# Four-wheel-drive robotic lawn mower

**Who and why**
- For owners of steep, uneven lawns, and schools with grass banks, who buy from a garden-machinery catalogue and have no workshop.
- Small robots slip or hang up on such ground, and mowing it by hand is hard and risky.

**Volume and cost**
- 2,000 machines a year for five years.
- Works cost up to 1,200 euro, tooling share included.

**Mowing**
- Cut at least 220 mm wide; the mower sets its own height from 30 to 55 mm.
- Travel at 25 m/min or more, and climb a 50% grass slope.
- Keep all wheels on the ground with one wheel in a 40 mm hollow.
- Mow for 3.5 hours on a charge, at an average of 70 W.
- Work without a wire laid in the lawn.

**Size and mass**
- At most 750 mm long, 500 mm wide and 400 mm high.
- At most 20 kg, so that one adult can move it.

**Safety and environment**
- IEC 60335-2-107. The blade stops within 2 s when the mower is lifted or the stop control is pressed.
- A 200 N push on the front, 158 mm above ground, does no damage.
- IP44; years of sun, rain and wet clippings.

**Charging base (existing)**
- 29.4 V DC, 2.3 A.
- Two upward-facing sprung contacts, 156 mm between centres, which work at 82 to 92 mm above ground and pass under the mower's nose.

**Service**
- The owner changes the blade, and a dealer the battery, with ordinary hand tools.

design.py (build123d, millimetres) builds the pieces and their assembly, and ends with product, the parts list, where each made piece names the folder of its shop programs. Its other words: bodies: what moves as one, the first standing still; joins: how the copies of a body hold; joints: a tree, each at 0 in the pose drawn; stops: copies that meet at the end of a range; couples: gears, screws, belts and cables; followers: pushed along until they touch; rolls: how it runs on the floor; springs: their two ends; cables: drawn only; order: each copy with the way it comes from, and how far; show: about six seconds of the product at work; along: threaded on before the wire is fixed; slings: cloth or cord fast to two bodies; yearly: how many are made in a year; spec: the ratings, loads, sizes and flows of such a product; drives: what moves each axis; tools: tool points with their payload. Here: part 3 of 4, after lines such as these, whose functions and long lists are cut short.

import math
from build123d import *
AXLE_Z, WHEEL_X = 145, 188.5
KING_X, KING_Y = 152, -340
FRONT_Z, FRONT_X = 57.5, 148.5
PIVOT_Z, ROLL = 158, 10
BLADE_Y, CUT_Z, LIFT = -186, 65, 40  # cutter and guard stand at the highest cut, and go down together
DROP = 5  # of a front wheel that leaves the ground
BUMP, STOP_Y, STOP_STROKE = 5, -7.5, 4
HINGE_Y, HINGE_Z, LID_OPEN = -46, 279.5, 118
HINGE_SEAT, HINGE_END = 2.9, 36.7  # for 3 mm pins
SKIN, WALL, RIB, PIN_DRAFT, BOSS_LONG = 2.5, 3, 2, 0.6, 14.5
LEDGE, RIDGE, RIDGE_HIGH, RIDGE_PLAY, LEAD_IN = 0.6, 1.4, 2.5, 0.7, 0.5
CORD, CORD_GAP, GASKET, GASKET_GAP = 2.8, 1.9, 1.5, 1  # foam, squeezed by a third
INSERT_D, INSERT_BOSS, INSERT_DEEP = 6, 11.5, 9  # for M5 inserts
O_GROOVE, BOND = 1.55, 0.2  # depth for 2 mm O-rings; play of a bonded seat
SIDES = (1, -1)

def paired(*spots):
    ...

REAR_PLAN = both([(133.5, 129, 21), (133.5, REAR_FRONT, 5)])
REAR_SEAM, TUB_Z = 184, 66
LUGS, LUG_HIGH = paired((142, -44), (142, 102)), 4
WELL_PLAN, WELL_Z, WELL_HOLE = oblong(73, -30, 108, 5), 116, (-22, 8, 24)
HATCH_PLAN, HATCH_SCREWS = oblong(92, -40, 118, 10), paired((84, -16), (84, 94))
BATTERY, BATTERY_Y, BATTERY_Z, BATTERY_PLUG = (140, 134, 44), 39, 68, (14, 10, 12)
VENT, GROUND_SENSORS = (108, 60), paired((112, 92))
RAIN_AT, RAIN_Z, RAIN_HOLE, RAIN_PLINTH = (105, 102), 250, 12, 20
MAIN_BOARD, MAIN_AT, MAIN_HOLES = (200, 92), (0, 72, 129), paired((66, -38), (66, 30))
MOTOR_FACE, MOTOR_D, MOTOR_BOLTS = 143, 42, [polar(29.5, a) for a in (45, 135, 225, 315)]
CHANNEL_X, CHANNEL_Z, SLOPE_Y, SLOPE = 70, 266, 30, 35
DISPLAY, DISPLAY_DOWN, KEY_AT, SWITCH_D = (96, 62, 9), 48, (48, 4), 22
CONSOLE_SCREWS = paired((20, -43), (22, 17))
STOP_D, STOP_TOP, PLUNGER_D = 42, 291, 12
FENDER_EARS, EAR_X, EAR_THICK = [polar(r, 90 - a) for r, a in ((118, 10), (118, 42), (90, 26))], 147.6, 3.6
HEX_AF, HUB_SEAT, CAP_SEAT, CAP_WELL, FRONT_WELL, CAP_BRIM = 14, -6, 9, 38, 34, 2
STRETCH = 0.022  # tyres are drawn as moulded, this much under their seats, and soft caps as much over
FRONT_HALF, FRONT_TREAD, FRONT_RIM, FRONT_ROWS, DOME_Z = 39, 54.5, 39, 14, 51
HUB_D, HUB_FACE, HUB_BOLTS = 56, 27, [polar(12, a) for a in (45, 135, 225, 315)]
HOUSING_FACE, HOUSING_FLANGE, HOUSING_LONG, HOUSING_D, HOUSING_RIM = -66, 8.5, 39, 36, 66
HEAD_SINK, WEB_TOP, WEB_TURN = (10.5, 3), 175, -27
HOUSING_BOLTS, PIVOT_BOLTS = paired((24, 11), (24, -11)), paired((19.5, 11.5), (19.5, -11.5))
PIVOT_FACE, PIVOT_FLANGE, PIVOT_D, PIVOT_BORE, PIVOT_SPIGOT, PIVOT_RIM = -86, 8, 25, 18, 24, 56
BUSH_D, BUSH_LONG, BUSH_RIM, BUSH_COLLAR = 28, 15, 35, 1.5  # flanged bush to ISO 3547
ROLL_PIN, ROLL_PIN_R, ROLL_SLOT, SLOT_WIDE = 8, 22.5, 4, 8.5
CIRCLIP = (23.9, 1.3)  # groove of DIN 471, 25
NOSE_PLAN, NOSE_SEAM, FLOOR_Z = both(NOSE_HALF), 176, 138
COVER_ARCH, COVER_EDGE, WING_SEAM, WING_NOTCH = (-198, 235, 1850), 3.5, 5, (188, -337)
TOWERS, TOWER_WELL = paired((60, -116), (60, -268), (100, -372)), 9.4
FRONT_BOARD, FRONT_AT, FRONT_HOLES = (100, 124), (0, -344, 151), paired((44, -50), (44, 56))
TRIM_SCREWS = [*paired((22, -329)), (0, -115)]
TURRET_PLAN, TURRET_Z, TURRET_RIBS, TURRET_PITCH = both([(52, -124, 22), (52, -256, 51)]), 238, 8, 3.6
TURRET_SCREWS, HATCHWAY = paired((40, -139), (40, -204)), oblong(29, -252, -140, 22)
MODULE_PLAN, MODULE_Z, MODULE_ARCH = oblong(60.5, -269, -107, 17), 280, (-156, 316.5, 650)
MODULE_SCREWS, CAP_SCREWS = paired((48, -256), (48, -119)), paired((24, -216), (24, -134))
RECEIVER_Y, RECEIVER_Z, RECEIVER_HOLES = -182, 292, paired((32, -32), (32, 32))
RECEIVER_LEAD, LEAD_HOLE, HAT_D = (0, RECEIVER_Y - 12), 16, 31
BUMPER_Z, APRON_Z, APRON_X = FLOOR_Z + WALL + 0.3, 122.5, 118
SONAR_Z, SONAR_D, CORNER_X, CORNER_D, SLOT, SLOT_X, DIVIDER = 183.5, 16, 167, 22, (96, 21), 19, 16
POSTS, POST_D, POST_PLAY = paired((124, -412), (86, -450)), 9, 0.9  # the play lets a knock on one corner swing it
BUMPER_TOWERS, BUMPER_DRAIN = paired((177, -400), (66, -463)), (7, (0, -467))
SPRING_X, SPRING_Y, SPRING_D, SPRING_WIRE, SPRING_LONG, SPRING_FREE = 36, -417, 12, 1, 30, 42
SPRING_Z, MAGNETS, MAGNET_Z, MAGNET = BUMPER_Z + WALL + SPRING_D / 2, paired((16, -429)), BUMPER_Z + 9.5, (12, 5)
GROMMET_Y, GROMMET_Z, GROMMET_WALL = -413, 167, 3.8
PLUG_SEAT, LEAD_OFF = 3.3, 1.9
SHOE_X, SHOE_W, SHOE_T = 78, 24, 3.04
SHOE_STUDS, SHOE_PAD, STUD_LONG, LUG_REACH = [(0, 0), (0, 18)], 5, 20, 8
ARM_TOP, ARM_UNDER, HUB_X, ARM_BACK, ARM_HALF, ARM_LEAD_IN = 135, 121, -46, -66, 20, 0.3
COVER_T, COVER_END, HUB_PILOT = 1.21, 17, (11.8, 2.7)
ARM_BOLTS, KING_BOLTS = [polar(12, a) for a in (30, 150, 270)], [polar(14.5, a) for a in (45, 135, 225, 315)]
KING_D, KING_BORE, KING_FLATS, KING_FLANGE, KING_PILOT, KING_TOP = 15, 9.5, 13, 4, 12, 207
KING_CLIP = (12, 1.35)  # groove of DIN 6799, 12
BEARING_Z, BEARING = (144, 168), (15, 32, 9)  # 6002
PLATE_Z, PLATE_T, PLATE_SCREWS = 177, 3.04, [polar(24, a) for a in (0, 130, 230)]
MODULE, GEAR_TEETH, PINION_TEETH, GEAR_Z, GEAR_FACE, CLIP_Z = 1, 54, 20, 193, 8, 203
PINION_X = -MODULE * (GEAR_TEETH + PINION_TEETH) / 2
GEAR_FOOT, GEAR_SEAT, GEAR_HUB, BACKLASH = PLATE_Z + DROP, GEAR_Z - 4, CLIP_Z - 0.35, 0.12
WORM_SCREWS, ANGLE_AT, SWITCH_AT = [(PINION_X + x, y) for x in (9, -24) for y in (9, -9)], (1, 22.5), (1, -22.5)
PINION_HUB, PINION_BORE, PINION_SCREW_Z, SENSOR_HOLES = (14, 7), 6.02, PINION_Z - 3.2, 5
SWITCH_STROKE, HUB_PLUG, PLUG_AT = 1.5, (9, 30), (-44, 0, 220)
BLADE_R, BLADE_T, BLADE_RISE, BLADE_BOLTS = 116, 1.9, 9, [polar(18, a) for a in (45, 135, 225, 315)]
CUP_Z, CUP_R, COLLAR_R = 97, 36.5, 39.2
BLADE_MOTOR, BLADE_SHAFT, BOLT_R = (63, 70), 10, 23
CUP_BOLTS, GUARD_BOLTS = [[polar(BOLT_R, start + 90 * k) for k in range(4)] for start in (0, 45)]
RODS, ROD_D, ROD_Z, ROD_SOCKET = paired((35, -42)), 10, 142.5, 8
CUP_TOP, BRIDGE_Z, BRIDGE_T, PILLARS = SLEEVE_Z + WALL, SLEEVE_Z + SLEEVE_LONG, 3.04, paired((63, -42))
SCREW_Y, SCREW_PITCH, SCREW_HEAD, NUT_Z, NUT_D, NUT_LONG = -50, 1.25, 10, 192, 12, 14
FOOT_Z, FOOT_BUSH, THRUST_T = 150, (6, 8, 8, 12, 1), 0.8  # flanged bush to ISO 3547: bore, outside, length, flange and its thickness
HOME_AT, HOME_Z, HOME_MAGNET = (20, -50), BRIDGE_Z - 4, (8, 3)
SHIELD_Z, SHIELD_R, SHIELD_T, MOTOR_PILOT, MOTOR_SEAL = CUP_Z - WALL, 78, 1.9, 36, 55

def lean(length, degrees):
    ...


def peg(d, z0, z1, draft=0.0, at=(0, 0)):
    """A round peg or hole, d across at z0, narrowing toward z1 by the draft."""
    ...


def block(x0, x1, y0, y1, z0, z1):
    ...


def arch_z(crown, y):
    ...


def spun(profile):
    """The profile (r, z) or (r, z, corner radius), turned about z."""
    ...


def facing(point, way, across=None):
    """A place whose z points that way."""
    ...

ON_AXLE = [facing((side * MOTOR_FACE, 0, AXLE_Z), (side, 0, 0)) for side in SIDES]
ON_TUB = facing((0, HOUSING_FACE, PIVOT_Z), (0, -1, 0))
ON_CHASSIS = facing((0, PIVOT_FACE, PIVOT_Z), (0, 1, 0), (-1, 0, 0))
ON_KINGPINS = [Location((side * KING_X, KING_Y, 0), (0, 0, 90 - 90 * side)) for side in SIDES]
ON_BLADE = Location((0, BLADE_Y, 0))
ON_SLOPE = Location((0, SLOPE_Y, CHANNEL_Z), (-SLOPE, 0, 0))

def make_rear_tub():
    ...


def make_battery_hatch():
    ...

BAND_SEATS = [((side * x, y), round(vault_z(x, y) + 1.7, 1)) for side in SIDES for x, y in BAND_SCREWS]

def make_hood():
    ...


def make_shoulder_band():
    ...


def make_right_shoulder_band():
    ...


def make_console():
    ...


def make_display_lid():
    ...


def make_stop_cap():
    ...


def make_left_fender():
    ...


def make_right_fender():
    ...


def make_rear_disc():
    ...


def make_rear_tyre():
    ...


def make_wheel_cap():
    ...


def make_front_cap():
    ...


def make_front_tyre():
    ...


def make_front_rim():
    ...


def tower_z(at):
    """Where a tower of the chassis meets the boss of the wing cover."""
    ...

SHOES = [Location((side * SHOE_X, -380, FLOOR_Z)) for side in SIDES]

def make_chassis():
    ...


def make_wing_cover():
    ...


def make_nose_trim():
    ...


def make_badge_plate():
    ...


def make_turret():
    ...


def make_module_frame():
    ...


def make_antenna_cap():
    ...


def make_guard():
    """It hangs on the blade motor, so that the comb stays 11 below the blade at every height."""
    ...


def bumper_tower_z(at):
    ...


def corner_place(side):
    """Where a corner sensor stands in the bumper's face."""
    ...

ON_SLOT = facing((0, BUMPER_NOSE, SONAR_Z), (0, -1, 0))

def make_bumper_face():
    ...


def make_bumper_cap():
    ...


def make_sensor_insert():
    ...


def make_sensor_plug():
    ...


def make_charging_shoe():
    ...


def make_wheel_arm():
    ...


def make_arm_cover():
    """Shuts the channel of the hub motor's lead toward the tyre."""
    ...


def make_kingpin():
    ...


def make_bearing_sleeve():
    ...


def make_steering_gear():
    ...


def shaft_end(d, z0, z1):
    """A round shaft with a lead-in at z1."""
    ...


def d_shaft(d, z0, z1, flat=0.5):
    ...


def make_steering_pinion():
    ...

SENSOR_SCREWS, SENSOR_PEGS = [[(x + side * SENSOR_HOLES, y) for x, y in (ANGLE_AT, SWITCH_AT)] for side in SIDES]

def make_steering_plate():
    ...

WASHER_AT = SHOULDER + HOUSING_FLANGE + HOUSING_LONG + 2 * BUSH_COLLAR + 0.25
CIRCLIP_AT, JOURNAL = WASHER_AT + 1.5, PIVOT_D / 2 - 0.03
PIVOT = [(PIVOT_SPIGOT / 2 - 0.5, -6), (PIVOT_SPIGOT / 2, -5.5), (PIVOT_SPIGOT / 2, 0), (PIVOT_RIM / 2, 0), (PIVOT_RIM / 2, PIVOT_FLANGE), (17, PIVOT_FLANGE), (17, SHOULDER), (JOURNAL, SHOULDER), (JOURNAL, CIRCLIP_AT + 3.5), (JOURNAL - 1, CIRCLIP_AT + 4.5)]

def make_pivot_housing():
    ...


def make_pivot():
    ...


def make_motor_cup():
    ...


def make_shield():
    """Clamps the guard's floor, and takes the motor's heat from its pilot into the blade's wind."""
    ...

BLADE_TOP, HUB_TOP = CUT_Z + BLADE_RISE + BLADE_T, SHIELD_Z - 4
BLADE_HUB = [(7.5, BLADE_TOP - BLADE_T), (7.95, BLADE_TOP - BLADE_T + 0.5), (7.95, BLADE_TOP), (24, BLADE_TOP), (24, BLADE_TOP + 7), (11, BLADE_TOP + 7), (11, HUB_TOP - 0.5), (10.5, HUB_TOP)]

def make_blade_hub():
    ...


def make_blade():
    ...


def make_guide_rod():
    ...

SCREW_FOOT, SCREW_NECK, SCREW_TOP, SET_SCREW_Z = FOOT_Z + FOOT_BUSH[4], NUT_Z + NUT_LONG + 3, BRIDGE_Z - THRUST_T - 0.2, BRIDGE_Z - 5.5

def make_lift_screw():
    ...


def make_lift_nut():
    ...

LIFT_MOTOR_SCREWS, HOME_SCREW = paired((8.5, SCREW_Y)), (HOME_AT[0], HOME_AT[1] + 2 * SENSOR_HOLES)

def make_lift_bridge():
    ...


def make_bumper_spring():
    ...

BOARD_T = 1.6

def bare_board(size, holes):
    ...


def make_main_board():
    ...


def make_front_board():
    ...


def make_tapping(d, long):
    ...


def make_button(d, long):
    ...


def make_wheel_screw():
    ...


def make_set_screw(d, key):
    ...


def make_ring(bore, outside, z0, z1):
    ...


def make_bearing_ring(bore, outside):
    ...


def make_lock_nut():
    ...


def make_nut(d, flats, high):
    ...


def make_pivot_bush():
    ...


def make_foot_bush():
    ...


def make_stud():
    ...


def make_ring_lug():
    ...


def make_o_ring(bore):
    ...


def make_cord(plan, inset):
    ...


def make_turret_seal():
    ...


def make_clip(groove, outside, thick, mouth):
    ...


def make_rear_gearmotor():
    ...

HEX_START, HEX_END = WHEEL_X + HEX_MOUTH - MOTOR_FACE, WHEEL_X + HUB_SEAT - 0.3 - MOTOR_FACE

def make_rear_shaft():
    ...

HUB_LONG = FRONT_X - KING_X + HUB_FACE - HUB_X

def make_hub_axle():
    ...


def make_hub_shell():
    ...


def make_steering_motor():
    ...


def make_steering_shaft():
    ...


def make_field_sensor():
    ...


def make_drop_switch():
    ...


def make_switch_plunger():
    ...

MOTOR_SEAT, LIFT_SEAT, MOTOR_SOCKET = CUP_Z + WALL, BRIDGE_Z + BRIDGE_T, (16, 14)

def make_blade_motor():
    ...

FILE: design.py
SPINDLE_END = BLADE_HUB[0][1] + 0.3


def make_blade_spindle():
    with BuildPart() as shaft:
        add([peg(14, HUB_TOP, MOTOR_SEAT + BLADE_MOTOR[1] - 10.1), shaft_end(BLADE_SHAFT - 0.02, HUB_TOP, SPINDLE_END), block(3, 6.2, -1.49, 1.49, SPINDLE_END + 2, HUB_TOP - 1)])
        add(peg(5, SPINDLE_END, SPINDLE_END + 13), mode=Mode.SUBTRACT)
    return shaft.part


def make_lift_motor():
    with BuildPart() as case:
        add([peg(25, LIFT_SEAT, LIFT_SEAT + 62, 0, (0, SCREW_Y)), peg(7, LIFT_SEAT, LIFT_SEAT - 2.5, 0, (0, SCREW_Y))])
        add([peg(4.1, LIFT_SEAT - 3, LIFT_SEAT + 10, 0, (0, SCREW_Y)), *[peg(3, LIFT_SEAT, LIFT_SEAT + 5, 0, at) for at in LIFT_MOTOR_SCREWS]], mode=Mode.SUBTRACT)
    return case.part


def make_lift_shaft():
    with BuildPart() as shaft:
        add([peg(3.98, SCREW_TOP + 1, LIFT_SEAT + 9.9), d_shaft(3.98, SCREW_TOP + 1, SCREW_TOP - 7, 0.49)])
    return shaft.part


BELLOWS_LOW, BELLOWS_HIGH, CUFF_SQUEEZE = CUP_Z, FLOOR_Z, 0.4


def make_bellows():
    cuff, collar = CUP_R - CUFF_SQUEEZE, COLLAR_R + WALL - CUFF_SQUEEZE
    folds = [(41.5 + 10 * (k % 2), BELLOWS_LOW + 8 + k * 2.9) for k in range(9)]
    inner = [(cuff, BELLOWS_LOW), (cuff, BELLOWS_LOW + 6), *folds, (collar, BELLOWS_HIGH - 8.4), (collar, BELLOWS_HIGH)]
    with BuildPart() as bellows:
        add(spun([*inner, *[(r + 2.4, z) for r, z in reversed(inner)]]))
        add([make_ring(2 * r + 4, 2 * r + 6, z, z + 4.5) for r, z in ((cuff, BELLOWS_LOW + 1), (collar, BELLOWS_HIGH - 6.5))])  # its two clamps
    return bellows.part


def make_battery():
    with BuildPart() as pack:
        Box(*BATTERY, align=(Align.CENTER, Align.CENTER, Align.MIN))
        fillet(pack.edges().filter_by(Axis.Z), 6)
        with Locations((WELL_HOLE[0], WELL_HOLE[1] - BATTERY_Y, BATTERY[2])):
            Box(*BATTERY_PLUG, align=(Align.CENTER, Align.CENTER, Align.MIN))
    return pack.part


def make_slab(long, wide, high):
    with BuildPart() as slab:
        with BuildSketch():
            RectangleRounded(long, wide, 4)
        extrude(amount=high)
    return slab.part


def make_receiver():
    with BuildPart() as module:
        add(bare_board((76, 76), RECEIVER_HOLES))
        add([block(-20, 20, -20, 20, BOARD_T, 10), block(-16, 16, -18, 10, -4, 0)])
    return module.part


def make_stop_switch():
    with BuildPart() as switch:
        add(spun([(0, -34), (10, -34), (10, -14), (SWITCH_D / 2, -14), (SWITCH_D / 2, 0), (14.5, 0), (14, 3), (PLUNGER_D / 2 + 0.05, 3), (PLUNGER_D / 2 + 0.05, -8 - STOP_STROKE), (0, -8 - STOP_STROKE)]))
    return switch.part


def make_key_switch():
    with BuildPart() as switch:
        add(spun([(0, -34), (10, -34), (10, -14), (SWITCH_D / 2, -14), (SWITCH_D / 2, 0), (14.5, 0), (14, 3), (0, 3)]))
        add(block(-1.5, 1.5, -9, 9, 3, 17))
    return switch.part


def make_sonar():
    with BuildPart() as sonar:
        add(spun([(0, 0), (SONAR_D / 2 - 1, 0), (SONAR_D / 2 + 0.03, -1), (SONAR_D / 2 + 0.03, -15), (0, -15)]))
    return sonar.part


def make_grommet():
    half = GROMMET_WALL / 2
    with BuildPart() as grommet:
        add(spun([(0, -half - 2), (8, -half - 2), (8, -half), (6.15, -half), (6.15, half), (6.9, half), (6, half + 2.4), (0, half + 2.4)]))
        add([peg(2.6, -5, 5, 0, at) for at in paired((LEAD_OFF, LEAD_OFF), (LEAD_OFF, -LEAD_OFF))], mode=Mode.SUBTRACT)
    return grommet.part


def make_cable_bush(bore, inside):
    r = bore / 2 * (1 + STRETCH)
    with BuildPart() as bush:
        add(spun([(inside / 2 + 1, -3.6), (r + 1.7, -3.6), (r + 1.7, 0), (r, 0), (r, 6), (r - 0.6, 7), (inside / 2, 7), (inside / 2, -2.2)]))
    return bush.part


def make_rain_sensor():
    r = (RAIN_HOLE - BOND) / 2
    with BuildPart() as sensor:
        add(spun([(0, -8), (r - 0.8, -8), (r, -6.5), (r, 0), (9, 0), (8.5, 3), (0, 3)]))
        add([peg(3, 3, 7, 0, at) for at in paired((4, 0))])
    return sensor.part


def make_vent():
    with BuildPart() as vent:
        add(spun([(0, -4), (8.5, -4), (8.5, 0), (6, 0), (6, 10), (0, 10)]))
    return vent.part


UP, DOWN, FORE, AFT, LEFT, RIGHT = (0, 0, 1), (0, 0, -1), (0, -1, 0), (0, 1, 0), (1, 0, 0), (-1, 0, 0)
OVER = Rot(180, 0, 0)
ON_REAR_WHEELS = [facing((side * WHEEL_X, 0, AXLE_Z), (side, 0, 0)) for side in SIDES]
ON_HUBS = [place * facing((HUB_X, 0, FRONT_Z), LEFT) for place in ON_KINGPINS]
ON_FRONT_WHEELS = [place * Pos(0, 0, HUB_LONG - HUB_FACE) for place in ON_HUBS]
RINGS = [*[(place, at) for place in ON_AXLE for at in MOTOR_BOLTS], *[(ON_TUB, at) for at in HOUSING_BOLTS], *[(ON_CHASSIS, at) for at in PIVOT_BOLTS]]


def spots(places, holes, z, turn=Location()):
    """The same holes at height z on each of the places."""
    return [place * Pos(*at, z) * turn for place in places for at in holes]


HERE, MIDDLE = [Location()], [(0, 0)]
ON_PINIONS = spots(ON_KINGPINS, [(PINION_X, 0)], 0, Rot(0, 0, 180 + 180 / PINION_TEETH))
ON_SPINDLE = ON_BLADE * Rot(0, 0, 45)
ON_LIFT_SCREW = ON_BLADE * Location((0, SCREW_Y, 0), (0, 0, -90))
ON_GROUND_SENSORS = spots(HERE, GROUND_SENSORS, TUB_Z + WALL - PLUG_SEAT, OVER)
ON_SWITCHES = spots(ON_KINGPINS, [SWITCH_AT], PLATE_Z + PLATE_T)
ON_LUGS = [place * Location((0, 0, SHOE_PAD + 4.2), (0, 0, side * 60)) for side, place in zip(SIDES, SHOES)]
CORD_AT, CORD_Z = LEDGE - RIDGE / 2, RIDGE_HIGH + CORD_GAP / 2

if __name__ == "__main__":
    long_screw, short_screw = make_tapping(4.2, 16), make_tapping(4.2, 13)
    small_screw, trim_screw, plate_screw = make_tapping(2.9, 9.5), make_tapping(2.9, 13), make_tapping(3.5, 13)
    m3x6, m3x8, m4x10, m4x12 = make_button(3, 6), make_button(3, 8), make_button(4, 10), make_button(4, 12)
    band_screw, shoe_stud, stud_seal, stud_washer = make_tapping(2.2, 6.5), make_stud(), make_o_ring(4), make_ring(4.3, 12, 0, 1)
    drop_switch, switch_plunger, hub_plug, arm_cover = make_drop_switch(), make_switch_plunger(), make_ring(0, HUB_PLUG[0], 0, HUB_PLUG[1]), make_arm_cover()
    m5x8, m5x12, m5x16 = make_button(5, 8), make_button(5, 12), make_button(5, 16)
    insert, magnet, sonar, sensor = make_ring(5, INSERT_D, -8, 0), make_ring(0, MAGNET[0], 0, MAGNET[1]), make_sonar(), make_field_sensor()
    rear_gearmotor, rear_shaft, motor_seal = make_rear_gearmotor(), make_rear_shaft(), make_o_ring(MOTOR_D)
    rear_disc, rear_tyre, wheel_cap, front_cap = make_rear_disc(), make_rear_tyre(), make_wheel_cap(), make_front_cap()
    wheel_screw, wheel_washer = make_wheel_screw(), make_ring(6.4, 18, 0, 1.6)
    hinge_pin, switch_nut, pivot_bush, pivot_liner = make_ring(0, 3, 0, 32), make_nut(SWITCH_D, 27, 3), make_pivot_bush(), make_cable_bush(PIVOT_BORE, 15.4)
    inner_ring, outer_ring = make_bearing_ring(BEARING[0], 20.4), make_bearing_ring(20.6, BEARING[1])
    bearing_sleeve, pinion_screw = make_bearing_sleeve(), make_set_screw(4, 2)
    ring_spacer = make_ring(15.2, 19, BEARING_Z[0] + BEARING[2], BEARING_Z[1])
    wheel_arm, kingpin, cable_bush, kingpin_clip = make_wheel_arm(), make_kingpin(), make_cable_bush(KING_BORE, 4), make_clip(KING_CLIP[0], 23, 1.3, 10.5)
    steering_plate, steering_motor, steering_shaft = make_steering_plate(), make_steering_motor(), make_steering_shaft()
    steering_gear, steering_pinion, ring_magnet = make_steering_gear(), make_steering_pinion(), make_ring(20, 28, 0, 4)
    hub_axle, hub_shell, front_rim, front_tyre = make_hub_axle(), make_hub_shell(), make_front_rim(), make_front_tyre()
    guide_rod, charging_shoe, shoe_nut = make_guide_rod(), make_charging_shoe(), make_lock_nut()
    terminal_nut, ring_lug = make_nut(4, 7, 3.2), make_ring_lug()
    sensor_plug, bumper_spring, post_washer = make_sensor_plug(), make_bumper_spring(), make_ring(5.3, 15, 0, 1.2)
    assembly = Compound(children=[
        Location() * make_rear_tub(),  # Rear tub-1
        Location() * make_hood(),  # Hood-1
        Pos(0, 0, REAR_SEAM + CORD_Z) * make_cord(REAR_PLAN, CORD_AT),  # Hood seal-1
        *[place * long_screw for place in spots(HERE, LUGS, REAR_SEAM + LUG_HIGH)],  # Hood screw
        Location() * make_battery_hatch(),  # Battery hatch-1
        Pos(0, 0, TUB_Z - CORD_GAP / 2) * make_cord(WELL_PLAN, -2.9),  # Hatch seal-1
        *[place * long_screw for place in spots(HERE, HATCH_SCREWS, TUB_Z - CORD_GAP - WALL, OVER)],  # Hatch screw
        Pos(0, BATTERY_Y, BATTERY_Z) * make_battery(),  # Battery-1
        Pos(0, BATTERY_Y + 26, BATTERY_Z + BATTERY[2]) * make_slab(120, 70, 5.5),  # Battery pad-1
        Pos(*VENT, TUB_Z - 1) * make_vent(),  # Vent-1
        Pos(*VENT, TUB_Z) * make_ring(12, 17, -1.1, 0.1),  # Vent seal-1
        Pos(*VENT, TUB_Z + WALL) * make_nut(12, 15, 4),  # Vent nut-1
        Pos(*MAIN_AT) * make_main_board(),  # Main board-1
        *[place * small_screw for place in spots([Pos(*MAIN_AT)], MAIN_HOLES, BOARD_T)],  # Main board screw
        *[place * Pos(*at, 0) * insert for place, at in RINGS],  # Insert
        *[place * rear_gearmotor for place in ON_AXLE],  # Rear gearmotor
        *[place * rear_shaft for place in ON_AXLE],  # Rear shaft
        *[place * motor_seal for place in spots(ON_AXLE, MIDDLE, -O_GROOVE / 2)],  # Gearmotor seal
        *[place * m5x12 for place in spots(ON_AXLE, MOTOR_BOLTS, 5)],  # Gearmotor screw
        *[place * rear_disc for place in ON_REAR_WHEELS],  # Rear disc
        *[place * rear_tyre for place in ON_REAR_WHEELS],  # Rear tyre
        *[place * wheel_washer for place in spots(ON_REAR_WHEELS, MIDDLE, HUB_SEAT + WALL)],  # Wheel washer
        *[place * wheel_screw for place in spots(ON_REAR_WHEELS, MIDDLE, HUB_SEAT + WALL + 1.6)],  # Wheel screw
        *[place * wheel_cap for place in spots(ON_REAR_WHEELS, MIDDLE, CAP_SEAT)],  # Wheel cap
        Location() * make_left_fender(),  # Left fender-1
        Location() * make_right_fender(),  # Right fender-1
        *[facing((side * (EAR_X + EAR_THICK), y, AXLE_Z + z), (side, 0, 0)) * long_screw for side in SIDES for y, z in FENDER_EARS],  # Fender screw
        Location() * make_shoulder_band(),  # Left band-1
        Location() * make_right_shoulder_band(),  # Right band-1
        *[Pos(*at, z) * band_screw for at, z in BAND_SEATS],  # Band screw
        Pos(*RAIN_AT, RAIN_Z) * make_rain_sensor(),  # Rain sensor-1
        Location() * make_console(),  # Console-1
        *[place * small_screw for place in spots(HERE, CONSOLE_SCREWS, CHANNEL_Z - SKIN, OVER)],  # Console screw
        Location() * make_display_lid(),  # Display lid-1
        *[facing((side * HINGE_END, HINGE_Y, HINGE_Z), (side, 0, 0)) * hinge_pin for side in SIDES],  # Hinge pin
        ON_SLOPE * Pos(0, DISPLAY_DOWN, 0) * make_slab(*DISPLAY),  # Display-1
        Pos(0, STOP_Y, CHANNEL_Z) * make_stop_switch(),  # Stop switch-1
        Pos(0, STOP_Y, 0) * make_ring(0, PLUNGER_D, CHANNEL_Z - 8, STOP_TOP - 2.2),  # Stop plunger-1
        Pos(0, STOP_Y, STOP_TOP) * make_stop_cap(),  # Stop cap-1
        Pos(*KEY_AT, CHANNEL_Z) * make_key_switch(),  # Key switch-1
        *[place * switch_nut for place in spots(HERE, [(0, STOP_Y), KEY_AT], CHANNEL_Z - SKIN - 3)],  # Switch nut
        ON_TUB * make_pivot_housing(),  # Pivot housing-1
        ON_TUB * Pos(0, 0, -O_GROOVE / 2) * make_o_ring(HOUSING_D),  # Housing seal-1
        *[place * m5x12 for place in spots([ON_TUB], HOUSING_BOLTS, HOUSING_FLANGE - HEAD_SINK[1])],  # Housing screw
        *[ON_TUB * place * pivot_bush for place in (Pos(0, 0, HOUSING_FLANGE), Pos(0, 0, -HOUSING_LONG) * OVER)],  # Pivot bush

        ON_TUB * Pos(0, 0, HOUSING_FLANGE - BUSH_LONG - 1.3) * make_o_ring(PIVOT_D),  # Journal seal-1
        ON_CHASSIS * make_pivot(),  # Pivot-1
        *[ON_CHASSIS * place * pivot_liner for place in (Pos(0, 0, PIVOT[0][1]), Pos(0, 0, PIVOT[-1][1]) * OVER)],  # Pivot liner
        ON_CHASSIS * Pos(0, 0, -O_GROOVE / 2) * make_o_ring(PIVOT_SPIGOT),  # Pivot seal-1
        *[place * m5x16 for place in spots([ON_CHASSIS], PIVOT_BOLTS, PIVOT_FLANGE)],  # Pivot screw
        ON_CHASSIS * Pos(0, ROLL_PIN_R, -1) * make_ring(0, ROLL_PIN, 0, 16),  # Roll stop pin-1
        ON_CHASSIS * Pos(0, 0, WASHER_AT) * make_ring(25.1, 35, 0, 1.5),  # Thrust washer-1
        ON_CHASSIS * Pos(0, 0, CIRCLIP_AT + 0.05) * make_clip(CIRCLIP[0], 31, 1.2, 3),  # Pivot circlip-1
        Location() * make_chassis(),  # Chassis-1
        Location() * make_wing_cover(),  # Wing cover-1
        Pos(0, 0, NOSE_SEAM + CORD_Z) * make_cord(NOSE_PLAN, CORD_AT),  # Cover seal-1
        *[Pos(*at, tower_z(at) - WALL) * OVER * long_screw for at in TOWERS],  # Cover screw
        Location() * make_nose_trim(),  # Nose trim-1
        *[Pos(x, y, arch_z(COVER_ARCH, y) - 3.5) * OVER * trim_screw for x, y in TRIM_SCREWS],  # Trim screw
        Location() * make_badge_plate(),  # Badge plate-1
        Location() * make_turret_seal(),  # Turret seal-1
        Location() * make_turret(),  # Turret-1
        *[place * long_screw for place in spots(HERE, TURRET_SCREWS, TURRET_Z - SKIN, OVER)],  # Turret screw
        Pos(*RECEIVER_LEAD, MODULE_Z) * make_cable_bush(LEAD_HOLE, 4),  # Receiver bush-1
        Location() * make_module_frame(),  # Module frame-1
        *[Pos(x, y, MODULE_Z + lean(abs(x), PIN_DRAFT)) * OVER * small_screw for x, y in MODULE_SCREWS],  # Module screw
        Location() * make_antenna_cap(),  # Antenna cap-1
        *[Pos(x, y, arch_z(MODULE_ARCH, y) - 3.5) * OVER * trim_screw for x, y in CAP_SCREWS],  # Antenna cap screw
        Pos(0, RECEIVER_Y, RECEIVER_Z) * make_receiver(),  # RTK receiver-1
        *[place * small_screw for place in spots([Pos(0, RECEIVER_Y, RECEIVER_Z)], RECEIVER_HOLES, BOARD_T)],  # Receiver screw
        Pos(*FRONT_AT) * make_front_board(),  # Front board-1
        *[place * small_screw for place in spots([Pos(*FRONT_AT)], FRONT_HOLES, BOARD_T)],  # Front board screw
        Location() * make_guard(),  # Guard-1
        *[place * m5x16 for place in spots([ON_BLADE], GUARD_BOLTS, SHIELD_Z - SHIELD_T, OVER)],  # Guard screw
        *[place * charging_shoe for place in SHOES],  # Charging shoe
        *[place * shoe_stud for place in spots(SHOES, SHOE_STUDS, -SHOE_T)],  # Shoe stud
        *[place * stud_seal for place in spots(SHOES, SHOE_STUDS, O_GROOVE / 2)],  # Stud seal
        *[place * stud_washer for place in spots(SHOES, SHOE_STUDS, SHOE_PAD)],  # Stud washer
        *[place * terminal_nut for place in spots(SHOES, SHOE_STUDS[:1], SHOE_PAD + 1)],  # Terminal nut
        *[place * ring_lug for place in ON_LUGS],  # Ring lug
        *[place * shoe_nut for place in spots(ON_LUGS, MIDDLE, 0.8) + spots(SHOES, SHOE_STUDS[1:], SHOE_PAD + 1)],  # Shoe nut
        *[place * Pos(0, 0, -0.8) * sonar for place in ON_GROUND_SENSORS],  # Ground sensor
        facing((0, GROMMET_Y, GROMMET_Z), FORE) * make_grommet(),  # Grommet-1
        Location() * make_bumper_face(),  # Bumper face-1
        Location() * make_bumper_cap(),  # Bumper cap-1
        *[Pos(*at, bumper_tower_z(at) - WALL) * OVER * long_screw for at in BUMPER_TOWERS],  # Bumper screw
        *[place * post_washer for place in spots(HERE, POSTS, BUMPER_Z + WALL + 0.3)],  # Post washer
        *[place * short_screw for place in spots(HERE, POSTS, BUMPER_Z + WALL + 1.5)],  # Post screw
        *[facing((side * SPRING_X, SPRING_Y, SPRING_Z), FORE) * bumper_spring for side in SIDES],  # Bumper spring
        *[place * magnet for place in spots(HERE, MAGNETS, MAGNET_Z)],  # Bumper magnet
        Location() * make_sensor_insert(),  # Sensor insert-1
        *[place * sensor_plug for place in [*map(corner_place, SIDES), *ON_GROUND_SENSORS]],  # Sensor plug
        *[place * sonar for place in spots([ON_SLOT], paired((SLOT_X, 0)), -6) + [corner_place(side) * Pos(0, 0, -0.8) for side in SIDES]],  # Sonar
        *[place * bearing_sleeve for place in ON_KINGPINS],  # Bearing sleeve
        *[place * Pos(0, 0, z) * outer_ring for place in ON_KINGPINS for z in BEARING_Z],  # Outer ring
        *[place * Pos(0, 0, z) * inner_ring for place in ON_KINGPINS for z in BEARING_Z],  # Inner ring
        *[place * ring_spacer for place in ON_KINGPINS],  # Ring spacer
        *[place * wheel_arm for place in ON_KINGPINS],  # Wheel arm
        *[place * kingpin for place in ON_KINGPINS],  # Kingpin
        *[place * cable_bush for place in spots(ON_KINGPINS, MIDDLE, KING_TOP, OVER)],  # Cable bush
        *[place * m4x10 for place in spots(ON_KINGPINS, KING_BOLTS, ARM_TOP + KING_FLANGE)],  # Kingpin screw
        *[place * kingpin_clip for place in spots(ON_KINGPINS, MIDDLE, CLIP_Z, Rot(0, 0, 180))],  # Kingpin clip
        *[place * steering_gear for place in ON_KINGPINS],  # Steering gear
        *[place * ring_magnet for place in spots(ON_KINGPINS, MIDDLE, GEAR_FOOT + 1)],  # Ring magnet
        *[place * steering_plate for place in ON_KINGPINS],  # Steering plate
        *[place * plate_screw for place in spots(ON_KINGPINS, PLATE_SCREWS, PLATE_Z + PLATE_T)],  # Plate screw
        *[place * steering_motor for place in ON_KINGPINS],  # Steering motor
        *[place * steering_shaft for place in ON_PINIONS],  # Steering shaft
        *[place * steering_pinion for place in ON_PINIONS],  # Steering pinion
        *[place * facing((6.5, 0, PINION_SCREW_Z), LEFT) * pinion_screw for place in ON_PINIONS],  # Pinion screw
        *[place * m3x8 for place in spots(ON_KINGPINS, WORM_SCREWS, PLATE_Z + PLATE_T)],  # Steering motor screw
        *[place * sensor for place in spots(ON_KINGPINS, [ANGLE_AT], PLATE_Z + PLATE_T)],  # Angle sensor
        *[place * drop_switch for place in ON_SWITCHES],  # Drop switch
        *[place * switch_plunger for place in ON_SWITCHES],  # Switch plunger
        *[place * m3x8 for place in spots(ON_KINGPINS, SENSOR_SCREWS, PLATE_Z + PLATE_T + 5)],  # Sensor screw
        *[place * arm_cover for place in ON_KINGPINS],  # Arm cover
        *[place * facing(PLUG_AT, RIGHT) * hub_plug for place in ON_KINGPINS],  # Hub plug
        *[place * hub_axle for place in ON_HUBS],  # Hub axle
        *[place * m4x12 for place in spots(ON_HUBS, ARM_BOLTS, -4 - COVER_T, OVER)],  # Hub screw
        *[place * hub_shell for place in ON_HUBS],  # Hub shell
        *[place * front_rim for place in ON_FRONT_WHEELS],  # Front rim
        *[place * front_tyre for place in ON_FRONT_WHEELS],  # Front tyre
        *[place * m4x10 for place in spots(ON_FRONT_WHEELS, HUB_BOLTS, HUB_FACE + WALL)],  # Rim screw
        *[place * front_cap for place in spots(ON_FRONT_WHEELS, MIDDLE, DOME_Z)],  # Front cap
        *[place * guide_rod for place in spots([ON_BLADE], RODS, ROD_Z - ROD_SOCKET)],  # Guide rod
        *[place * m5x12 for place in spots([ON_BLADE], RODS, LIFT_SEAT)],  # Rod screw
        *[place * long_screw for place in spots([ON_BLADE], PILLARS, LIFT_SEAT)],  # Bridge screw
        ON_BLADE * make_lift_bridge(),  # Lift bridge-1
        ON_BLADE * make_lift_motor(),  # Lift motor-1
        *[place * m3x6 for place in spots([ON_BLADE], LIFT_MOTOR_SCREWS, BRIDGE_Z, OVER)],  # Lift motor screw
        ON_LIFT_SCREW * make_lift_shaft(),  # Lift shaft-1
        ON_LIFT_SCREW * make_lift_screw(),  # Lift screw-1
        ON_LIFT_SCREW * Pos(0, 0, FOOT_Z) * make_foot_bush(),  # Foot bush-1
        ON_LIFT_SCREW * Pos(0, 0, SCREW_TOP) * make_ring(4.3, 9, 0, THRUST_T),  # Lift washer-1
        ON_LIFT_SCREW * facing((SCREW_HEAD / 2 + 0.5, 0, SET_SCREW_Z), LEFT) * make_set_screw(3, 1.5),  # Set screw-1
        ON_BLADE * Pos(HOME_SCREW[0], HOME_SCREW[1] - SENSOR_HOLES, LIFT_SEAT) * Rot(0, 0, 90) * sensor,  # Home sensor-1
        ON_BLADE * Pos(*HOME_SCREW, LIFT_SEAT + 5) * m3x8,  # Home sensor screw-1
        ON_BLADE * make_motor_cup(),  # Motor cup-1
        ON_BLADE * Pos(0, SCREW_Y, NUT_Z) * make_lift_nut(),  # Lift nut-1
        ON_BLADE * Pos(*HOME_AT, HOME_Z - HOME_MAGNET[1]) * make_ring(0, HOME_MAGNET[0], 0, HOME_MAGNET[1]),  # Home magnet-1
        ON_BLADE * make_bellows(),  # Bellows-1
        ON_BLADE * Pos(0, 0, MOTOR_SEAT - O_GROOVE / 2) * make_o_ring(MOTOR_SEAL),  # Blade motor seal-1
        ON_BLADE * make_blade_motor(),  # Blade motor-1
        ON_BLADE * make_shield(),  # Shield-1
        *[place * m5x12 for place in spots([ON_BLADE], CUP_BOLTS, CUP_Z, OVER)],  # Blade motor screw
        ON_SPINDLE * make_blade_spindle(),  # Blade spindle-1
        ON_SPINDLE * make_blade_hub(),  # Blade hub-1
        ON_BLADE * Pos(0, 0, BLADE_HUB[0][1] - 1.2) * make_ring(5.3, 15, 0, 1.2),  # Spindle washer-1
        ON_BLADE * Pos(0, 0, BLADE_HUB[0][1] - 1.2) * OVER * m5x12,  # Spindle screw-1
        ON_SPINDLE * make_blade(),  # Blade-1
        *[place * m5x8 for place in spots([ON_SPINDLE], BLADE_BOLTS, BLADE_TOP - BLADE_T, OVER)],  # Blade screw
    ])


def of(name, first=1, last=None):
    """The names of copies first to last."""
    return [f"{name}-{k}" for k in range(first, (last or first) + 1)]


def each(*names, copy=1):
    return [f"{name}-{copy}" for name in names]


def every(count, *names):
    return [copy for name in names for copy in of(name, 1, count)]


def share(name, count, k):
    """The k-th set of count copies."""
    return of(name, count * (k - 1) + 1, count * k)


def made(name, material, finish, **more):
    return {name: {"folder": name.lower().replace(" ", "_"), "material": material, "finish": finish, **more}}


def bought(what, *names, **more):
    return {name: {"bought": what, **more} for name in names}


def tapped(d, pitch, holes, z0, z1, male=False):
    return [{"male": male, "d": d, "pitch": pitch, "from": [*at, z0], "to": [*at, z1]} for at in holes]


GLOSS, MATT, DARK, TYRE, SILVER = "#0e0e10 paint", "#3a3a40 plastic", "#28282c plastic", "#202024 rubber", "#c4c6ca plastic"
REAR_DRIVE = "brushless planetary gear motor 42 mm, 24 V 45 W, 150:1, with Hall sensors, output bearings and lip seal"
HUB_DRIVE = "brushless hub gear motor 56 mm, 24 V 20 W, 36:1, with Hall sensors, bearings, lip seal and a lead with a 9 mm round plug"
STEER_DRIVE = "worm gear motor 24 V 8 W, 150:1, with a slip clutch set to 1.5 N m in its wheel"
LIFT_DRIVE = "gear motor 25 mm, 24 V 4 W, 75:1, with encoder"
BLADE_DRIVE = "brushless motor 63 mm, 24 V 130 W, 3000 rpm, with Hall sensors, sealed bearings and a keyed socket"
STOP_UNIT = "stop push-button switch 22 mm, IP67, two NC contacts, 30 V 2 A, with return spring"
DROP_UNIT = "plunger limit switch, one NC contact, 30 V 0.1 A, with return spring"

pieces = {
    **made("Rear tub", "PP-GF30", DARK), **made("Hood", "ASA", GLOSS), **made("Battery hatch", "PP-GF30", DARK),
    **made("Console", "ASA", MATT), **made("Display lid", "ASA", MATT), **made("Stop cap", "PC", "#d0202c plastic"),
    **made("Left band", "ASA", SILVER), **made("Right band", "ASA", SILVER), **made("Left fender", "ASA", MATT), **made("Right fender", "ASA", MATT),
    **made("Rear disc", "PP-GF30", DARK), **made("Rear tyre", "rubber NR", TYRE), **made("Wheel cap", "TPU", DARK), **made("Front cap", "TPU", DARK),
    **made("Front rim", "PA6-GF30", DARK), **made("Front tyre", "rubber NR", TYRE),
    **made("Pivot housing", "aluminium 6061-T6", "aluminium"), **made("Pivot", "stainless steel 303", "stainless steel"),
    **made("Chassis", "PP-GF30", DARK), **made("Wing cover", "ASA", GLOSS), **made("Nose trim", "ASA", GLOSS), **made("Badge plate", "ASA", SILVER),
    **made("Turret", "ASA", DARK), **made("Module frame", "ASA", GLOSS), **made("Antenna cap", "ASA", MATT), **made("Guard", "PP-GF30", MATT),
    **made("Bumper face", "ASA", DARK), **made("Bumper cap", "ASA", MATT), **made("Sensor insert", "ASA", DARK), **made("Sensor plug", "TPE", DARK),
    **made("Bumper spring", "stainless steel 304", "stainless steel"), **made("Charging shoe", "stainless steel 304", "stainless steel"),
    **made("Wheel arm", "aluminium A380", "#28282c paint", threads=tapped(4, 0.7, KING_BOLTS, ARM_TOP, ARM_TOP - 6)), **made("Kingpin", "stainless steel 303", "stainless steel"),
    **made("Bearing sleeve", "aluminium 6061-T6", "aluminium"), **made("Arm cover", "aluminium 5052-H32", "#28282c paint"),
    **made("Steering gear", "PA6-GF30", "black plastic"), **made("Steering pinion", "brass C360", "brass"), **made("Steering plate", "stainless steel 304", "stainless steel"),
    **made("Motor cup", "PA6-GF30", DARK), **made("Shield", "aluminium 5052-H32", "aluminium"), **made("Guide rod", "stainless steel 303", "stainless steel"), **made("Lift bridge", "stainless steel 304", "stainless steel"),
    **made("Lift screw", "stainless steel 303", "stainless steel", threads=tapped(8, SCREW_PITCH, MIDDLE, SCREW_FOOT, SCREW_NECK - 3, True)),
    **made("Lift nut", "brass C360", "brass", threads=tapped(8, SCREW_PITCH, MIDDLE, 0, NUT_LONG)),
    **made("Blade hub", "stainless steel 303", "stainless steel"), **made("Blade", "stainless steel 420", "stainless steel"),
    **made("Main board", "FR4", "green"), **made("Front board", "FR4", "green"),
    **bought(REAR_DRIVE, "Rear gearmotor", finish="steel", material="steel", grams=790),
    **bought(REAR_DRIVE, "Rear shaft", finish="steel", material="stainless steel", grams=55, threads=tapped(6, 1, MIDDLE, HEX_END, HEX_END - 14)),
    **bought(HUB_DRIVE, "Hub axle", finish="steel", material="stainless steel", grams=140, threads=tapped(4, 0.7, ARM_BOLTS, 0, 8)),
    **bought(HUB_DRIVE, "Hub shell", finish="blackened steel", material="aluminium", grams=450, threads=tapped(4, 0.7, HUB_BOLTS, HUB_LONG, HUB_LONG - 9)),
    **bought(STEER_DRIVE, "Steering motor", finish="zinc steel", material="zinc", grams=160, threads=tapped(3, 0.5, WORM_SCREWS, PLATE_Z, PLATE_Z - 6)),
    **bought(STEER_DRIVE, "Steering shaft", finish="steel", material="steel", grams=7),
    **bought(LIFT_DRIVE, "Lift motor", finish="zinc steel", material="steel", grams=95, threads=tapped(3, 0.5, LIFT_MOTOR_SCREWS, LIFT_SEAT, LIFT_SEAT + 5)),
    **bought(LIFT_DRIVE, "Lift shaft", finish="steel", material="steel", grams=2),
    **bought(BLADE_DRIVE, "Blade motor", finish="blackened steel", material="aluminium", grams=860, threads=tapped(5, 0.8, CUP_BOLTS + GUARD_BOLTS, MOTOR_SEAT, MOTOR_SEAT + 10)),
    **bought(BLADE_DRIVE, "Blade spindle", finish="steel", material="stainless steel", grams=88, threads=tapped(5, 0.8, MIDDLE, SPINDLE_END, SPINDLE_END + 13)),
    **bought("lithium-ion battery pack 7S4P, 25.9 V 14 Ah 363 Wh, with protection board, thermistor and latching 6-way socket", "Battery", finish="#1f4f9f plastic", material="PVC", grams=1700),
    **bought("self-adhesive foam pad 120 x 70 x 5.5", "Battery pad", finish="dark grey foam", material="foam", grams=3),
    **bought("RTK GNSS receiver module with dual-band patch antenna, 5 V 1 W", "RTK receiver", finish="green plastic", material="FR4", grams=110),
    **bought("sealed touch display module 3.5 inch with Bluetooth and LTE, 5 V 2 W, self-adhesive gasket", "Display", finish="black plastic", material="PC", grams=85),
    **bought(STOP_UNIT, "Stop switch", finish="black plastic", material="PA6", grams=22, threads=tapped(SWITCH_D, 1, MIDDLE, 0, -14, True)),
    **bought(STOP_UNIT, "Stop plunger", finish="black plastic", material="PA6", grams=3),
    **bought("key switch 22 mm with removable key, IP67, 30 V 2 A", "Key switch", finish="black plastic", material="PA6", grams=30, threads=tapped(SWITCH_D, 1, MIDDLE, 0, -14, True)),  # drawn in one with its key
    **bought("panel nut M22x1", "Switch nut", finish="black plastic", material="PA6", grams=1, threads=tapped(SWITCH_D, 1, MIDDLE, 0, 3)),
    **bought("sealed ultrasonic sensor 16 mm, 5 V 0.1 W", "Sonar", finish=MATT, material="aluminium", grams=8),
    **bought("sealed optical time-of-flight distance sensor 16 mm, range 10 to 500 mm, pulse output, 5 V 0.1 W", "Ground sensor", finish="black plastic", material="PC", grams=5),
    **bought("rain sensor with two stainless electrodes in a potted body for a 12 mm hole, 3.3 V", "Rain sensor", finish="black plastic", material="ABS", grams=3),
    **bought(DROP_UNIT, "Drop switch", finish="black plastic", material="PA6", grams=2), **bought(DROP_UNIT, "Switch plunger", finish="black plastic", material="PA6", grams=0.1),
    **bought("keyed 8-way in-line cable plug and socket, 9 mm round, 30 V 3 A", "Hub plug", finish="black plastic", material="PA6", grams=4),
    **bought("insulated flag ring lug for M4", "Ring lug", finish="nickel", material="copper", grams=1),
    **bought("magnetic off-axis angle sensor, 3.3 V 0.05 W", "Angle sensor", finish="black plastic", material="PA6", grams=3),
    **bought("Hall proximity sensor, 5 V 0.05 W", "Home sensor", finish="black plastic", material="PA6", grams=3),
    **bought("ring magnet 28 x 20 x 4, diametral", "Ring magnet", finish="nickel", material="steel", grams=9),
    **bought("MAGNET 12x5", "Bumper magnet"), **bought("MAGNET 8x3", "Home magnet"),
    **bought("EPDM bellows 71 / 82, 35 to 90 long, with a stainless band clamp on each cuff", "Bellows", finish="black rubber", material="rubber EPDM", grams=45),  # its 1 mm wall is drawn thicker, and the clamps in one with it
    **bought("closed-cell silicone foam cord 2.8, joined to a ring", "Hood seal", "Hatch seal", "Cover seal", finish="black foam", material="foam"),
    **bought("self-adhesive closed-cell foam strip 3 x 1.5, joined to a ring", "Turret seal", finish="black foam", material="foam"),
    **bought("slit EPDM grommet for four 2.6 mm leads in a 12 mm hole", "Grommet", finish="black rubber", material="rubber EPDM", grams=1),
    **bought("membrane vent M12x1.5", "Vent", finish="black plastic", material="PA6", grams=2, threads=tapped(12, 1.5, MIDDLE, 0, 10, True)),
    **bought("EPDM sealing washer 12 x 17 x 1.2", "Vent seal", finish="black rubber", material="rubber EPDM"),
    **bought("panel nut M12x1.5", "Vent nut", finish="black plastic", material="PA6", grams=1, threads=tapped(12, 1.5, MIDDLE, 0, 4)),
    **bought("slit rubber cable bush for a 4 mm lead in a 9.5 mm bore", "Cable bush", finish="black rubber", material="rubber EPDM", grams=1),
    **bought("slit rubber cable bush for a 4 mm lead in a 16 mm hole", "Receiver bush", finish="black rubber", material="rubber EPDM", grams=3),
    **bought("rubber cable bush for an 18 mm bore", "Pivot liner", finish="black rubber", material="rubber EPDM", grams=2),
    **bought("ORING 42x2", "Gearmotor seal"), **bought("ORING 36x2", "Housing seal"), **bought("ORING 24x2", "Pivot seal"),
    **bought("ORING 25x2", "Journal seal"), **bought("ORING 55x2", "Blade motor seal"), **bought("ORING 4x2", "Stud seal"),
    **bought("ball bearing 6002-2RS, 15 x 32 x 9", "Inner ring", "Outer ring", finish="steel", material="bearing steel 100Cr6"), **bought("DIN6799 12", "Kingpin clip"),
    **bought("flanged polymer bush ISO 3547, 25 x 28 x 16.5", "Pivot bush", finish="dark grey plastic", material="acetal (POM)"),
    **bought("flanged polymer bush ISO 3547, 6 x 8 x 8", "Foot bush", finish="dark grey plastic", material="acetal (POM)"), **bought("NYLON M4", "Lift washer"),
    **bought("bearing spacer 15 x 19 x 15", "Ring spacer", finish="aluminium", material="aluminium"),
    **bought("circlip DIN 471 25 x 1.2", "Pivot circlip", finish="stainless steel", material="stainless spring steel 301", flexible=True),
    **bought("shim washer DIN 988 25 x 35 x 1.5", "Thrust washer", finish="stainless steel", material="stainless steel"),
    **bought("large washer ISO 7093 for M6", "Wheel washer", finish="stainless steel", material="stainless steel"),
    **bought("large washer ISO 7093 for M5", "Spindle washer", "Post washer", finish="stainless steel", material="stainless steel"),
    **bought("large washer ISO 7093 for M4", "Stud washer", finish="stainless steel", material="stainless steel"),
    **bought("grooved pin ISO 8745 3 x 32", "Hinge pin", finish="stainless steel", material="stainless steel"),  # drawn without its grooves
    **bought("grooved pin ISO 8740 8 x 16", "Roll stop pin", finish="stainless steel", material="stainless steel"),  # drawn without its grooves
    **bought("INSERT M5x8", "Insert"),
    # Cover, trim, turret, antenna cap and console screws pass a sealed wall, and have a sealing ring under the head that isn't drawn
    **bought("TAPPING 4.2x16", "Hood screw", "Hatch screw", "Fender screw", "Cover screw", "Turret screw", "Bridge screw", "Bumper screw", finish="stainless steel"),
    **bought("TAPPING 4.2x13", "Post screw", finish="stainless steel"), **bought("TAPPING 3.5x13", "Plate screw", finish="stainless steel"),
    **bought("TAPPING 2.9x9.5", "Main board screw", "Front board screw", "Console screw", "Module screw", "Receiver screw", finish="stainless steel"),
    **bought("TAPPING 2.9x13", "Trim screw", "Antenna cap screw", finish="stainless steel"), **bought("TAPPING 2.2x6.5", "Band screw", finish="stainless steel"),
    # All metric screws come with a locking patch to DIN 267-28 that their names leave out
    **bought("ISO7380 M5x16", "Pivot screw", "Guard screw", finish="stainless steel"), **bought("ISO7380 M4x12", "Hub screw", finish="stainless steel"),
    **bought("ISO7380 M5x12", "Gearmotor screw", "Housing screw", "Blade motor screw", "Spindle screw", "Rod screw", finish="stainless steel"),
    **bought("ISO7380 M5x8", "Blade screw", finish="stainless steel"),
    **bought("ISO7380 M4x10", "Kingpin screw", "Rim screw", finish="stainless steel"),
    **bought("ISO7380 M3x6", "Lift motor screw", finish="stainless steel"),
    **bought("ISO7380 M3x8", "Steering motor screw", "Sensor screw", "Home sensor screw", finish="stainless steel"),
    **bought("ISO4762 M6x16", "Wheel screw", finish="stainless steel"), **bought("ISO4026 M3x4", "Set screw", finish="stainless steel"),
    **bought("ISO4026 M4x4", "Pinion screw", finish="stainless steel"), **bought("ISO10511 M4", "Shoe nut", finish="stainless steel"),
    **bought("STUD M4x20", "Shoe stud", finish="stainless steel"), **bought("ISO4032 M4", "Terminal nut", finish="stainless steel"),
}

bodies = {
    "rear housing": ["Rear tub-1"],
    "lid": ["Display lid-1"],
    "stop button": ["Stop plunger-1", "Stop cap-1"],
    "spine": [*each("Chassis", "Pivot", "Pivot seal", "Roll stop pin", "Thrust washer", "Pivot circlip", "Wing cover", "Cover seal", "Nose trim", "Badge plate", "Turret seal", "Turret", "Receiver bush", "Module frame", "Antenna cap", "RTK receiver",
                    "Front board", "Grommet", "Lift bridge", "Lift motor", "Foot bush", "Home sensor", "Home sensor screw", "Bellows"),
              *of("Insert", 13, 16), *of("Cover screw", 1, 6), *of("Plate screw", 1, 6), *of("Steering motor screw", 1, 8), *of("Trim screw", 1, 3), *every(4, "Post screw", "Post washer"),
              *every(2, "Pivot liner", "Bearing sleeve", "Charging shoe", "Terminal nut", "Ring lug", "Bumper spring", "Steering plate", "Steering motor", "Angle sensor", "Drop switch", "Hub plug", "Guide rod", "Rod screw", "Bridge screw", "Lift motor screw"),
              *every(4, "Pivot screw", "Turret screw", "Module screw", "Antenna cap screw", "Receiver screw", "Front board screw", "Shoe stud", "Stud seal", "Stud washer", "Shoe nut", "Outer ring", "Sensor screw")],
    "bumper": [*each("Bumper face", "Bumper cap", "Sensor insert"), *every(2, "Bumper magnet", "Sensor plug"), *every(4, "Bumper screw", "Sonar")],
    "cutter": [*each("Motor cup", "Lift nut", "Home magnet", "Blade motor seal", "Blade motor", "Guard", "Shield"), *every(4, "Blade motor screw", "Guard screw")],
    "blade": [*each("Blade spindle", "Blade hub", "Spindle washer", "Spindle screw", "Blade"), *every(4, "Blade screw")],
    "lift screw": each("Lift shaft", "Lift screw", "Lift washer", "Set screw"),
}
joints = [
    {"name": "articulation", "type": "hinge", "on": "rear housing", "moves": "spine", "at": [0, HOUSING_FACE, PIVOT_Z], "axis": AFT, "range": [-ROLL, ROLL], "holds_by": "load", "lifted": True},  # it is free, and the ground sets it; nobody lifts the mower for it
    {"name": "height", "type": "slide", "on": "spine", "moves": "cutter", "at": [0, BLADE_Y, CUP_TOP], "axis": UP, "range": [-LIFT, 0]},
    {"name": "lift screw", "type": "hinge", "on": "spine", "moves": "lift screw", "at": [0, BLADE_Y + SCREW_Y, BRIDGE_Z], "axis": UP},
    {"name": "blade", "type": "hinge", "on": "cutter", "moves": "blade", "at": [0, BLADE_Y, CUP_Z], "axis": UP},
    {"name": "bumper", "type": "slide", "on": "spine", "moves": "bumper", "at": [0, SPRING_Y, SPRING_Z], "axis": AFT, "range": [0, BUMP]},  # it also swings a degree or so on its posts
    {"name": "lid", "type": "hinge", "on": "rear housing", "moves": "lid", "at": [0, HINGE_Y, HINGE_Z], "axis": LEFT, "range": [0, LID_OPEN], "holds_by": "hand"},
    {"name": "stop button", "type": "slide", "on": "rear housing", "moves": "stop button", "at": [0, STOP_Y, STOP_TOP], "axis": DOWN, "range": [0, STOP_STROKE], "holds_by": ["Stop switch-1", "Stop plunger-1"]},  # it keeps no setting: the switch's own spring returns it
]
drives = [
    {"joint": "blade", "by": ["Blade motor-1", "Blade spindle-1"], "rated": 0.4, "peak": 0.8, "speed": 18000},
    {"joint": "height", "by": ["Lift motor-1", "Lift shaft-1"], "rated": 100, "peak": 200, "speed": 2},
]
couples = [{"follows": "lift screw", "drive": "height", "ratio": -360 / SCREW_PITCH, "between": ["Lift screw-1", "Lift nut-1"]}]
followers = []
stops = [
    *[{"joint": "articulation", "at": side * ROLL, "between": ["Roll stop pin-1", "Pivot housing-1"]} for side in SIDES],
    {"joint": "height", "at": -LIFT, "between": ["Motor cup-1", "Chassis-1"]}, {"joint": "height", "at": 0, "between": ["Motor cup-1", "Lift bridge-1"]},
    *[{"joint": "bumper", "at": at, "between": ["Bumper face-1", "Chassis-1"]} for at in (0, BUMP)],
    {"joint": "lid", "at": 0, "between": ["Display lid-1", "Hood-1"]}, {"joint": "lid", "at": LID_OPEN, "between": ["Display lid-1", "Console-1"]},
    {"joint": "stop button", "at": STOP_STROKE, "between": ["Stop plunger-1", "Stop switch-1"]},
]
joins = [
    *[[copy, "Rear tub-1", "press"] for copy in of("Insert", 1, 12)], *[[copy, "Chassis-1", "press"] for copy in of("Insert", 13, 16)],  # knurled and set hot
    *[[copy, "Chassis-1", "press"] for copy in every(2, "Bearing sleeve")], ["Lift nut-1", "Motor cup-1", "press"],  # their knurls are rolled but not drawn
    *[[copy, "Rear tub-1", "press"] for copy in of("Sensor plug", 3, 4)], ["Rain sensor-1", "Hood-1", "glue"],
    *[[copy, "Chassis-1", "press"] for copy in each("Bellows", "Foot bush")],
    ["Receiver bush-1", "Turret-1", "press"],
    ["Grommet-1", "Chassis-1", "press"],  # its lip also catches behind the wall
    *[[copy, "Hood-1", "glue"] for copy in each("Left band", "Right band", "Display")], ["Badge plate-1", "Nose trim-1", "glue"],  # adhesive tape
    ["Battery pad-1", "Battery-1", "glue"], ["Turret seal-1", "Wing cover-1", "glue"], ["Stop cap-1", "Stop plunger-1", "glue"], ["Home magnet-1", "Motor cup-1", "glue"],
    *[[copy, "Console-1", "press"] for copy in every(2, "Hinge pin")],
    *[[copy, "Pivot housing-1", "press"] for copy in every(2, "Pivot bush")],
    *[[copy, "Pivot-1", "press"] for copy in ["Roll stop pin-1", *every(2, "Pivot liner")]],
    *[[copy, "Bumper face-1", "press"] for copy in every(2, "Sensor plug")],
    *[[copy, "Bumper face-1", "glue"] for copy in every(2, "Bumper magnet")],
    *[[copy, "Sensor insert-1", "glue"] for copy in of("Sonar", 1, 2)],
    ["Sensor insert-1", "Bumper face-1", "weld"],  # ultrasonic; the energy director isn't drawn
]
for k, (side, name) in enumerate(zip(SIDES, ("left", "right")), 1):
    bodies |= {
        f"{name} rear wheel": each("Rear shaft", "Rear disc", "Rear tyre", "Wheel washer", "Wheel screw", "Wheel cap", copy=k),
        f"{name} swivel": [*share("Inner ring", 2, k), f"Ring spacer-{k}"],
        f"{name} arm": [*each("Wheel arm", "Arm cover", "Kingpin", "Cable bush", "Kingpin clip", "Steering gear", "Ring magnet", "Hub axle", copy=k), *share("Kingpin screw", 4, k), *share("Hub screw", 3, k)],
        f"{name} plunger": [f"Switch plunger-{k}"],
        f"{name} pinion": each("Steering shaft", "Steering pinion", "Pinion screw", copy=k),
        f"{name} front wheel": [*each("Hub shell", "Front rim", "Front tyre", "Front cap", copy=k), *share("Rim screw", 4, k)],
    }
    joints += [
        {"name": f"{name} rear wheel", "type": "hinge", "on": "rear housing", "moves": f"{name} rear wheel", "at": [side * WHEEL_X, 0, AXLE_Z], "axis": LEFT},
        {"name": f"{name} steering", "type": "hinge", "on": "spine", "moves": f"{name} swivel", "at": [side * KING_X, KING_Y, BEARING_Z[0]], "axis": UP, "range": [-90, 90]},
        {"name": f"{name} drop", "type": "slide", "on": f"{name} swivel", "moves": f"{name} arm", "at": [side * KING_X, KING_Y, BEARING_Z[0]], "axis": DOWN, "range": [0, DROP], "holds_by": "load", "lifted": True},
        {"name": f"{name} switch", "type": "slide", "on": "spine", "moves": f"{name} plunger", "at": list(ON_SWITCHES[k - 1].position), "axis": DOWN, "range": [0, SWITCH_STROKE]},
        {"name": f"{name} pinion", "type": "hinge", "on": "spine", "moves": f"{name} pinion", "at": [side * (KING_X + PINION_X), KING_Y, GEAR_Z], "axis": UP},
        {"name": f"{name} front wheel", "type": "hinge", "on": f"{name} arm", "moves": f"{name} front wheel", "at": [side * FRONT_X, KING_Y, FRONT_Z], "axis": LEFT},
    ]
    drives += [
        {"joint": f"{name} rear wheel", "by": each("Rear gearmotor", "Rear shaft", copy=k), "rated": 8, "peak": 15, "speed": 200},
        {"joint": f"{name} steering", "by": each("Steering motor", "Steering shaft", copy=k), "rated": 2, "peak": 3, "speed": 80},
        {"joint": f"{name} front wheel", "by": each("Hub axle", "Hub shell", copy=k), "rated": 1.2, "peak": 2.4, "speed": 500},
    ]
    couples += [{"follows": f"{name} pinion", "drive": f"{name} steering", "ratio": -GEAR_TEETH / PINION_TEETH, "between": each("Steering pinion", "Steering gear", copy=k)}]
    followers += [{"joint": f"{name} switch", "between": each("Switch plunger", "Steering gear", copy=k), "toward": -1}]
    stops += [{"joint": f"{name} drop", "at": 0, "between": [f"Kingpin-{k}", f"Inner ring-{2 * k - 1}"]}, {"joint": f"{name} drop", "at": DROP, "between": [f"Steering gear-{k}", f"Inner ring-{2 * k}"]}]
    joins += [[*each(a, b, copy=k), "press"] for a, b in (("Rear tyre", "Rear disc"), ("Wheel cap", "Rear disc"), ("Front tyre", "Front rim"), ("Front cap", "Front rim"))]
    joins += [[f"Sonar-{k + 2}", f"Sensor plug-{k}", "press"], [f"Ground sensor-{k}", f"Sensor plug-{k + 2}", "press"], [f"Ring magnet-{k}", f"Steering gear-{k}", "glue"]]
    joins += [[f"Cable bush-{k}", f"Kingpin-{k}", "press"], *[[copy, f"Charging shoe-{k}", "press"] for copy in share("Shoe stud", 2, k)]]
    joins += [[ring, f"Bearing sleeve-{k}", "press"] for ring in share("Outer ring", 2, k)]


def put(copies, way=None, travel=40):
    return {"put": [copies] if isinstance(copies, str) else copies, **({"from": way, "travel": travel} if way else {})}


def group(name, *steps, way, travel):
    """Steps that are done aside, and the step that brings their result in."""
    return [{"group": name, "steps": list(steps)}, put("@" + name, way, travel)]


def steering_steps(k, out, back):
    return [
        *group(f"bearings {k}", put(f"Bearing sleeve-{k}"), put(each("Outer ring", "Inner ring", copy=2 * k - 1), DOWN), put(f"Ring spacer-{k}", UP), put(each("Outer ring", "Inner ring", copy=2 * k), UP), way=DOWN, travel=50),
        *group(f"arm {k}", put(f"Kingpin-{k}"), put(f"Wheel arm-{k}", DOWN), put(share("Kingpin screw", 4, k), UP), put(f"Arm cover-{k}", out, 80), put(each("Hub axle", "Hub shell", copy=k), out, 80), put(share("Hub screw", 3, k), back), way=DOWN, travel=95),
        *group(f"steering drive {k}", put(f"Steering plate-{k}"), put(each("Steering motor", "Steering shaft", copy=k), DOWN), put(share("Steering motor screw", 4, k), UP),
               put(f"Angle sensor-{k}", UP), put(each("Drop switch", "Switch plunger", copy=k), UP), put(share("Sensor screw", 2, k), UP), way=UP, travel=70),
        put(share("Plate screw", 3, k), UP),
        *group(f"gear {k}", put(f"Steering gear-{k}"), put(f"Ring magnet-{k}", DOWN), way=UP, travel=40),
        put(f"Kingpin clip-{k}", out, 25), put(f"Cable bush-{k}", UP), put(f"Steering pinion-{k}", UP), put(f"Pinion screw-{k}", tuple(Plane(ON_PINIONS[k - 1]).x_dir), 12), put(f"Hub plug-{k}", UP),
    ]


def shoe_steps(k, out, back):
    return [*group(f"shoe {k}", put(f"Charging shoe-{k}"), put(share("Shoe stud", 2, k), DOWN), put(share("Stud seal", 2, k), UP), way=DOWN, travel=40),
            put(share("Stud washer", 2, k), UP), put(f"Terminal nut-{k}", UP), put(f"Ring lug-{k}", UP), put([f"Shoe nut-{k}", f"Shoe nut-{k + 2}"], UP)]


def front_wheel_steps(k, out, back):
    return [*group(f"front wheel {k}", put(f"Front rim-{k}"), put(f"Front tyre-{k}", back, 90), way=out, travel=80), put(share("Rim screw", 4, k), out), put(f"Front cap-{k}", out)]

def gearmotor_steps(k, out, back):
    return [put(share("Insert", 4, k), out), *group(f"gearmotor {k}", put(each("Rear gearmotor", "Rear shaft", copy=k)), put(f"Gearmotor seal-{k}", back, 120), way=out, travel=120), put(share("Gearmotor screw", 4, k), out)]
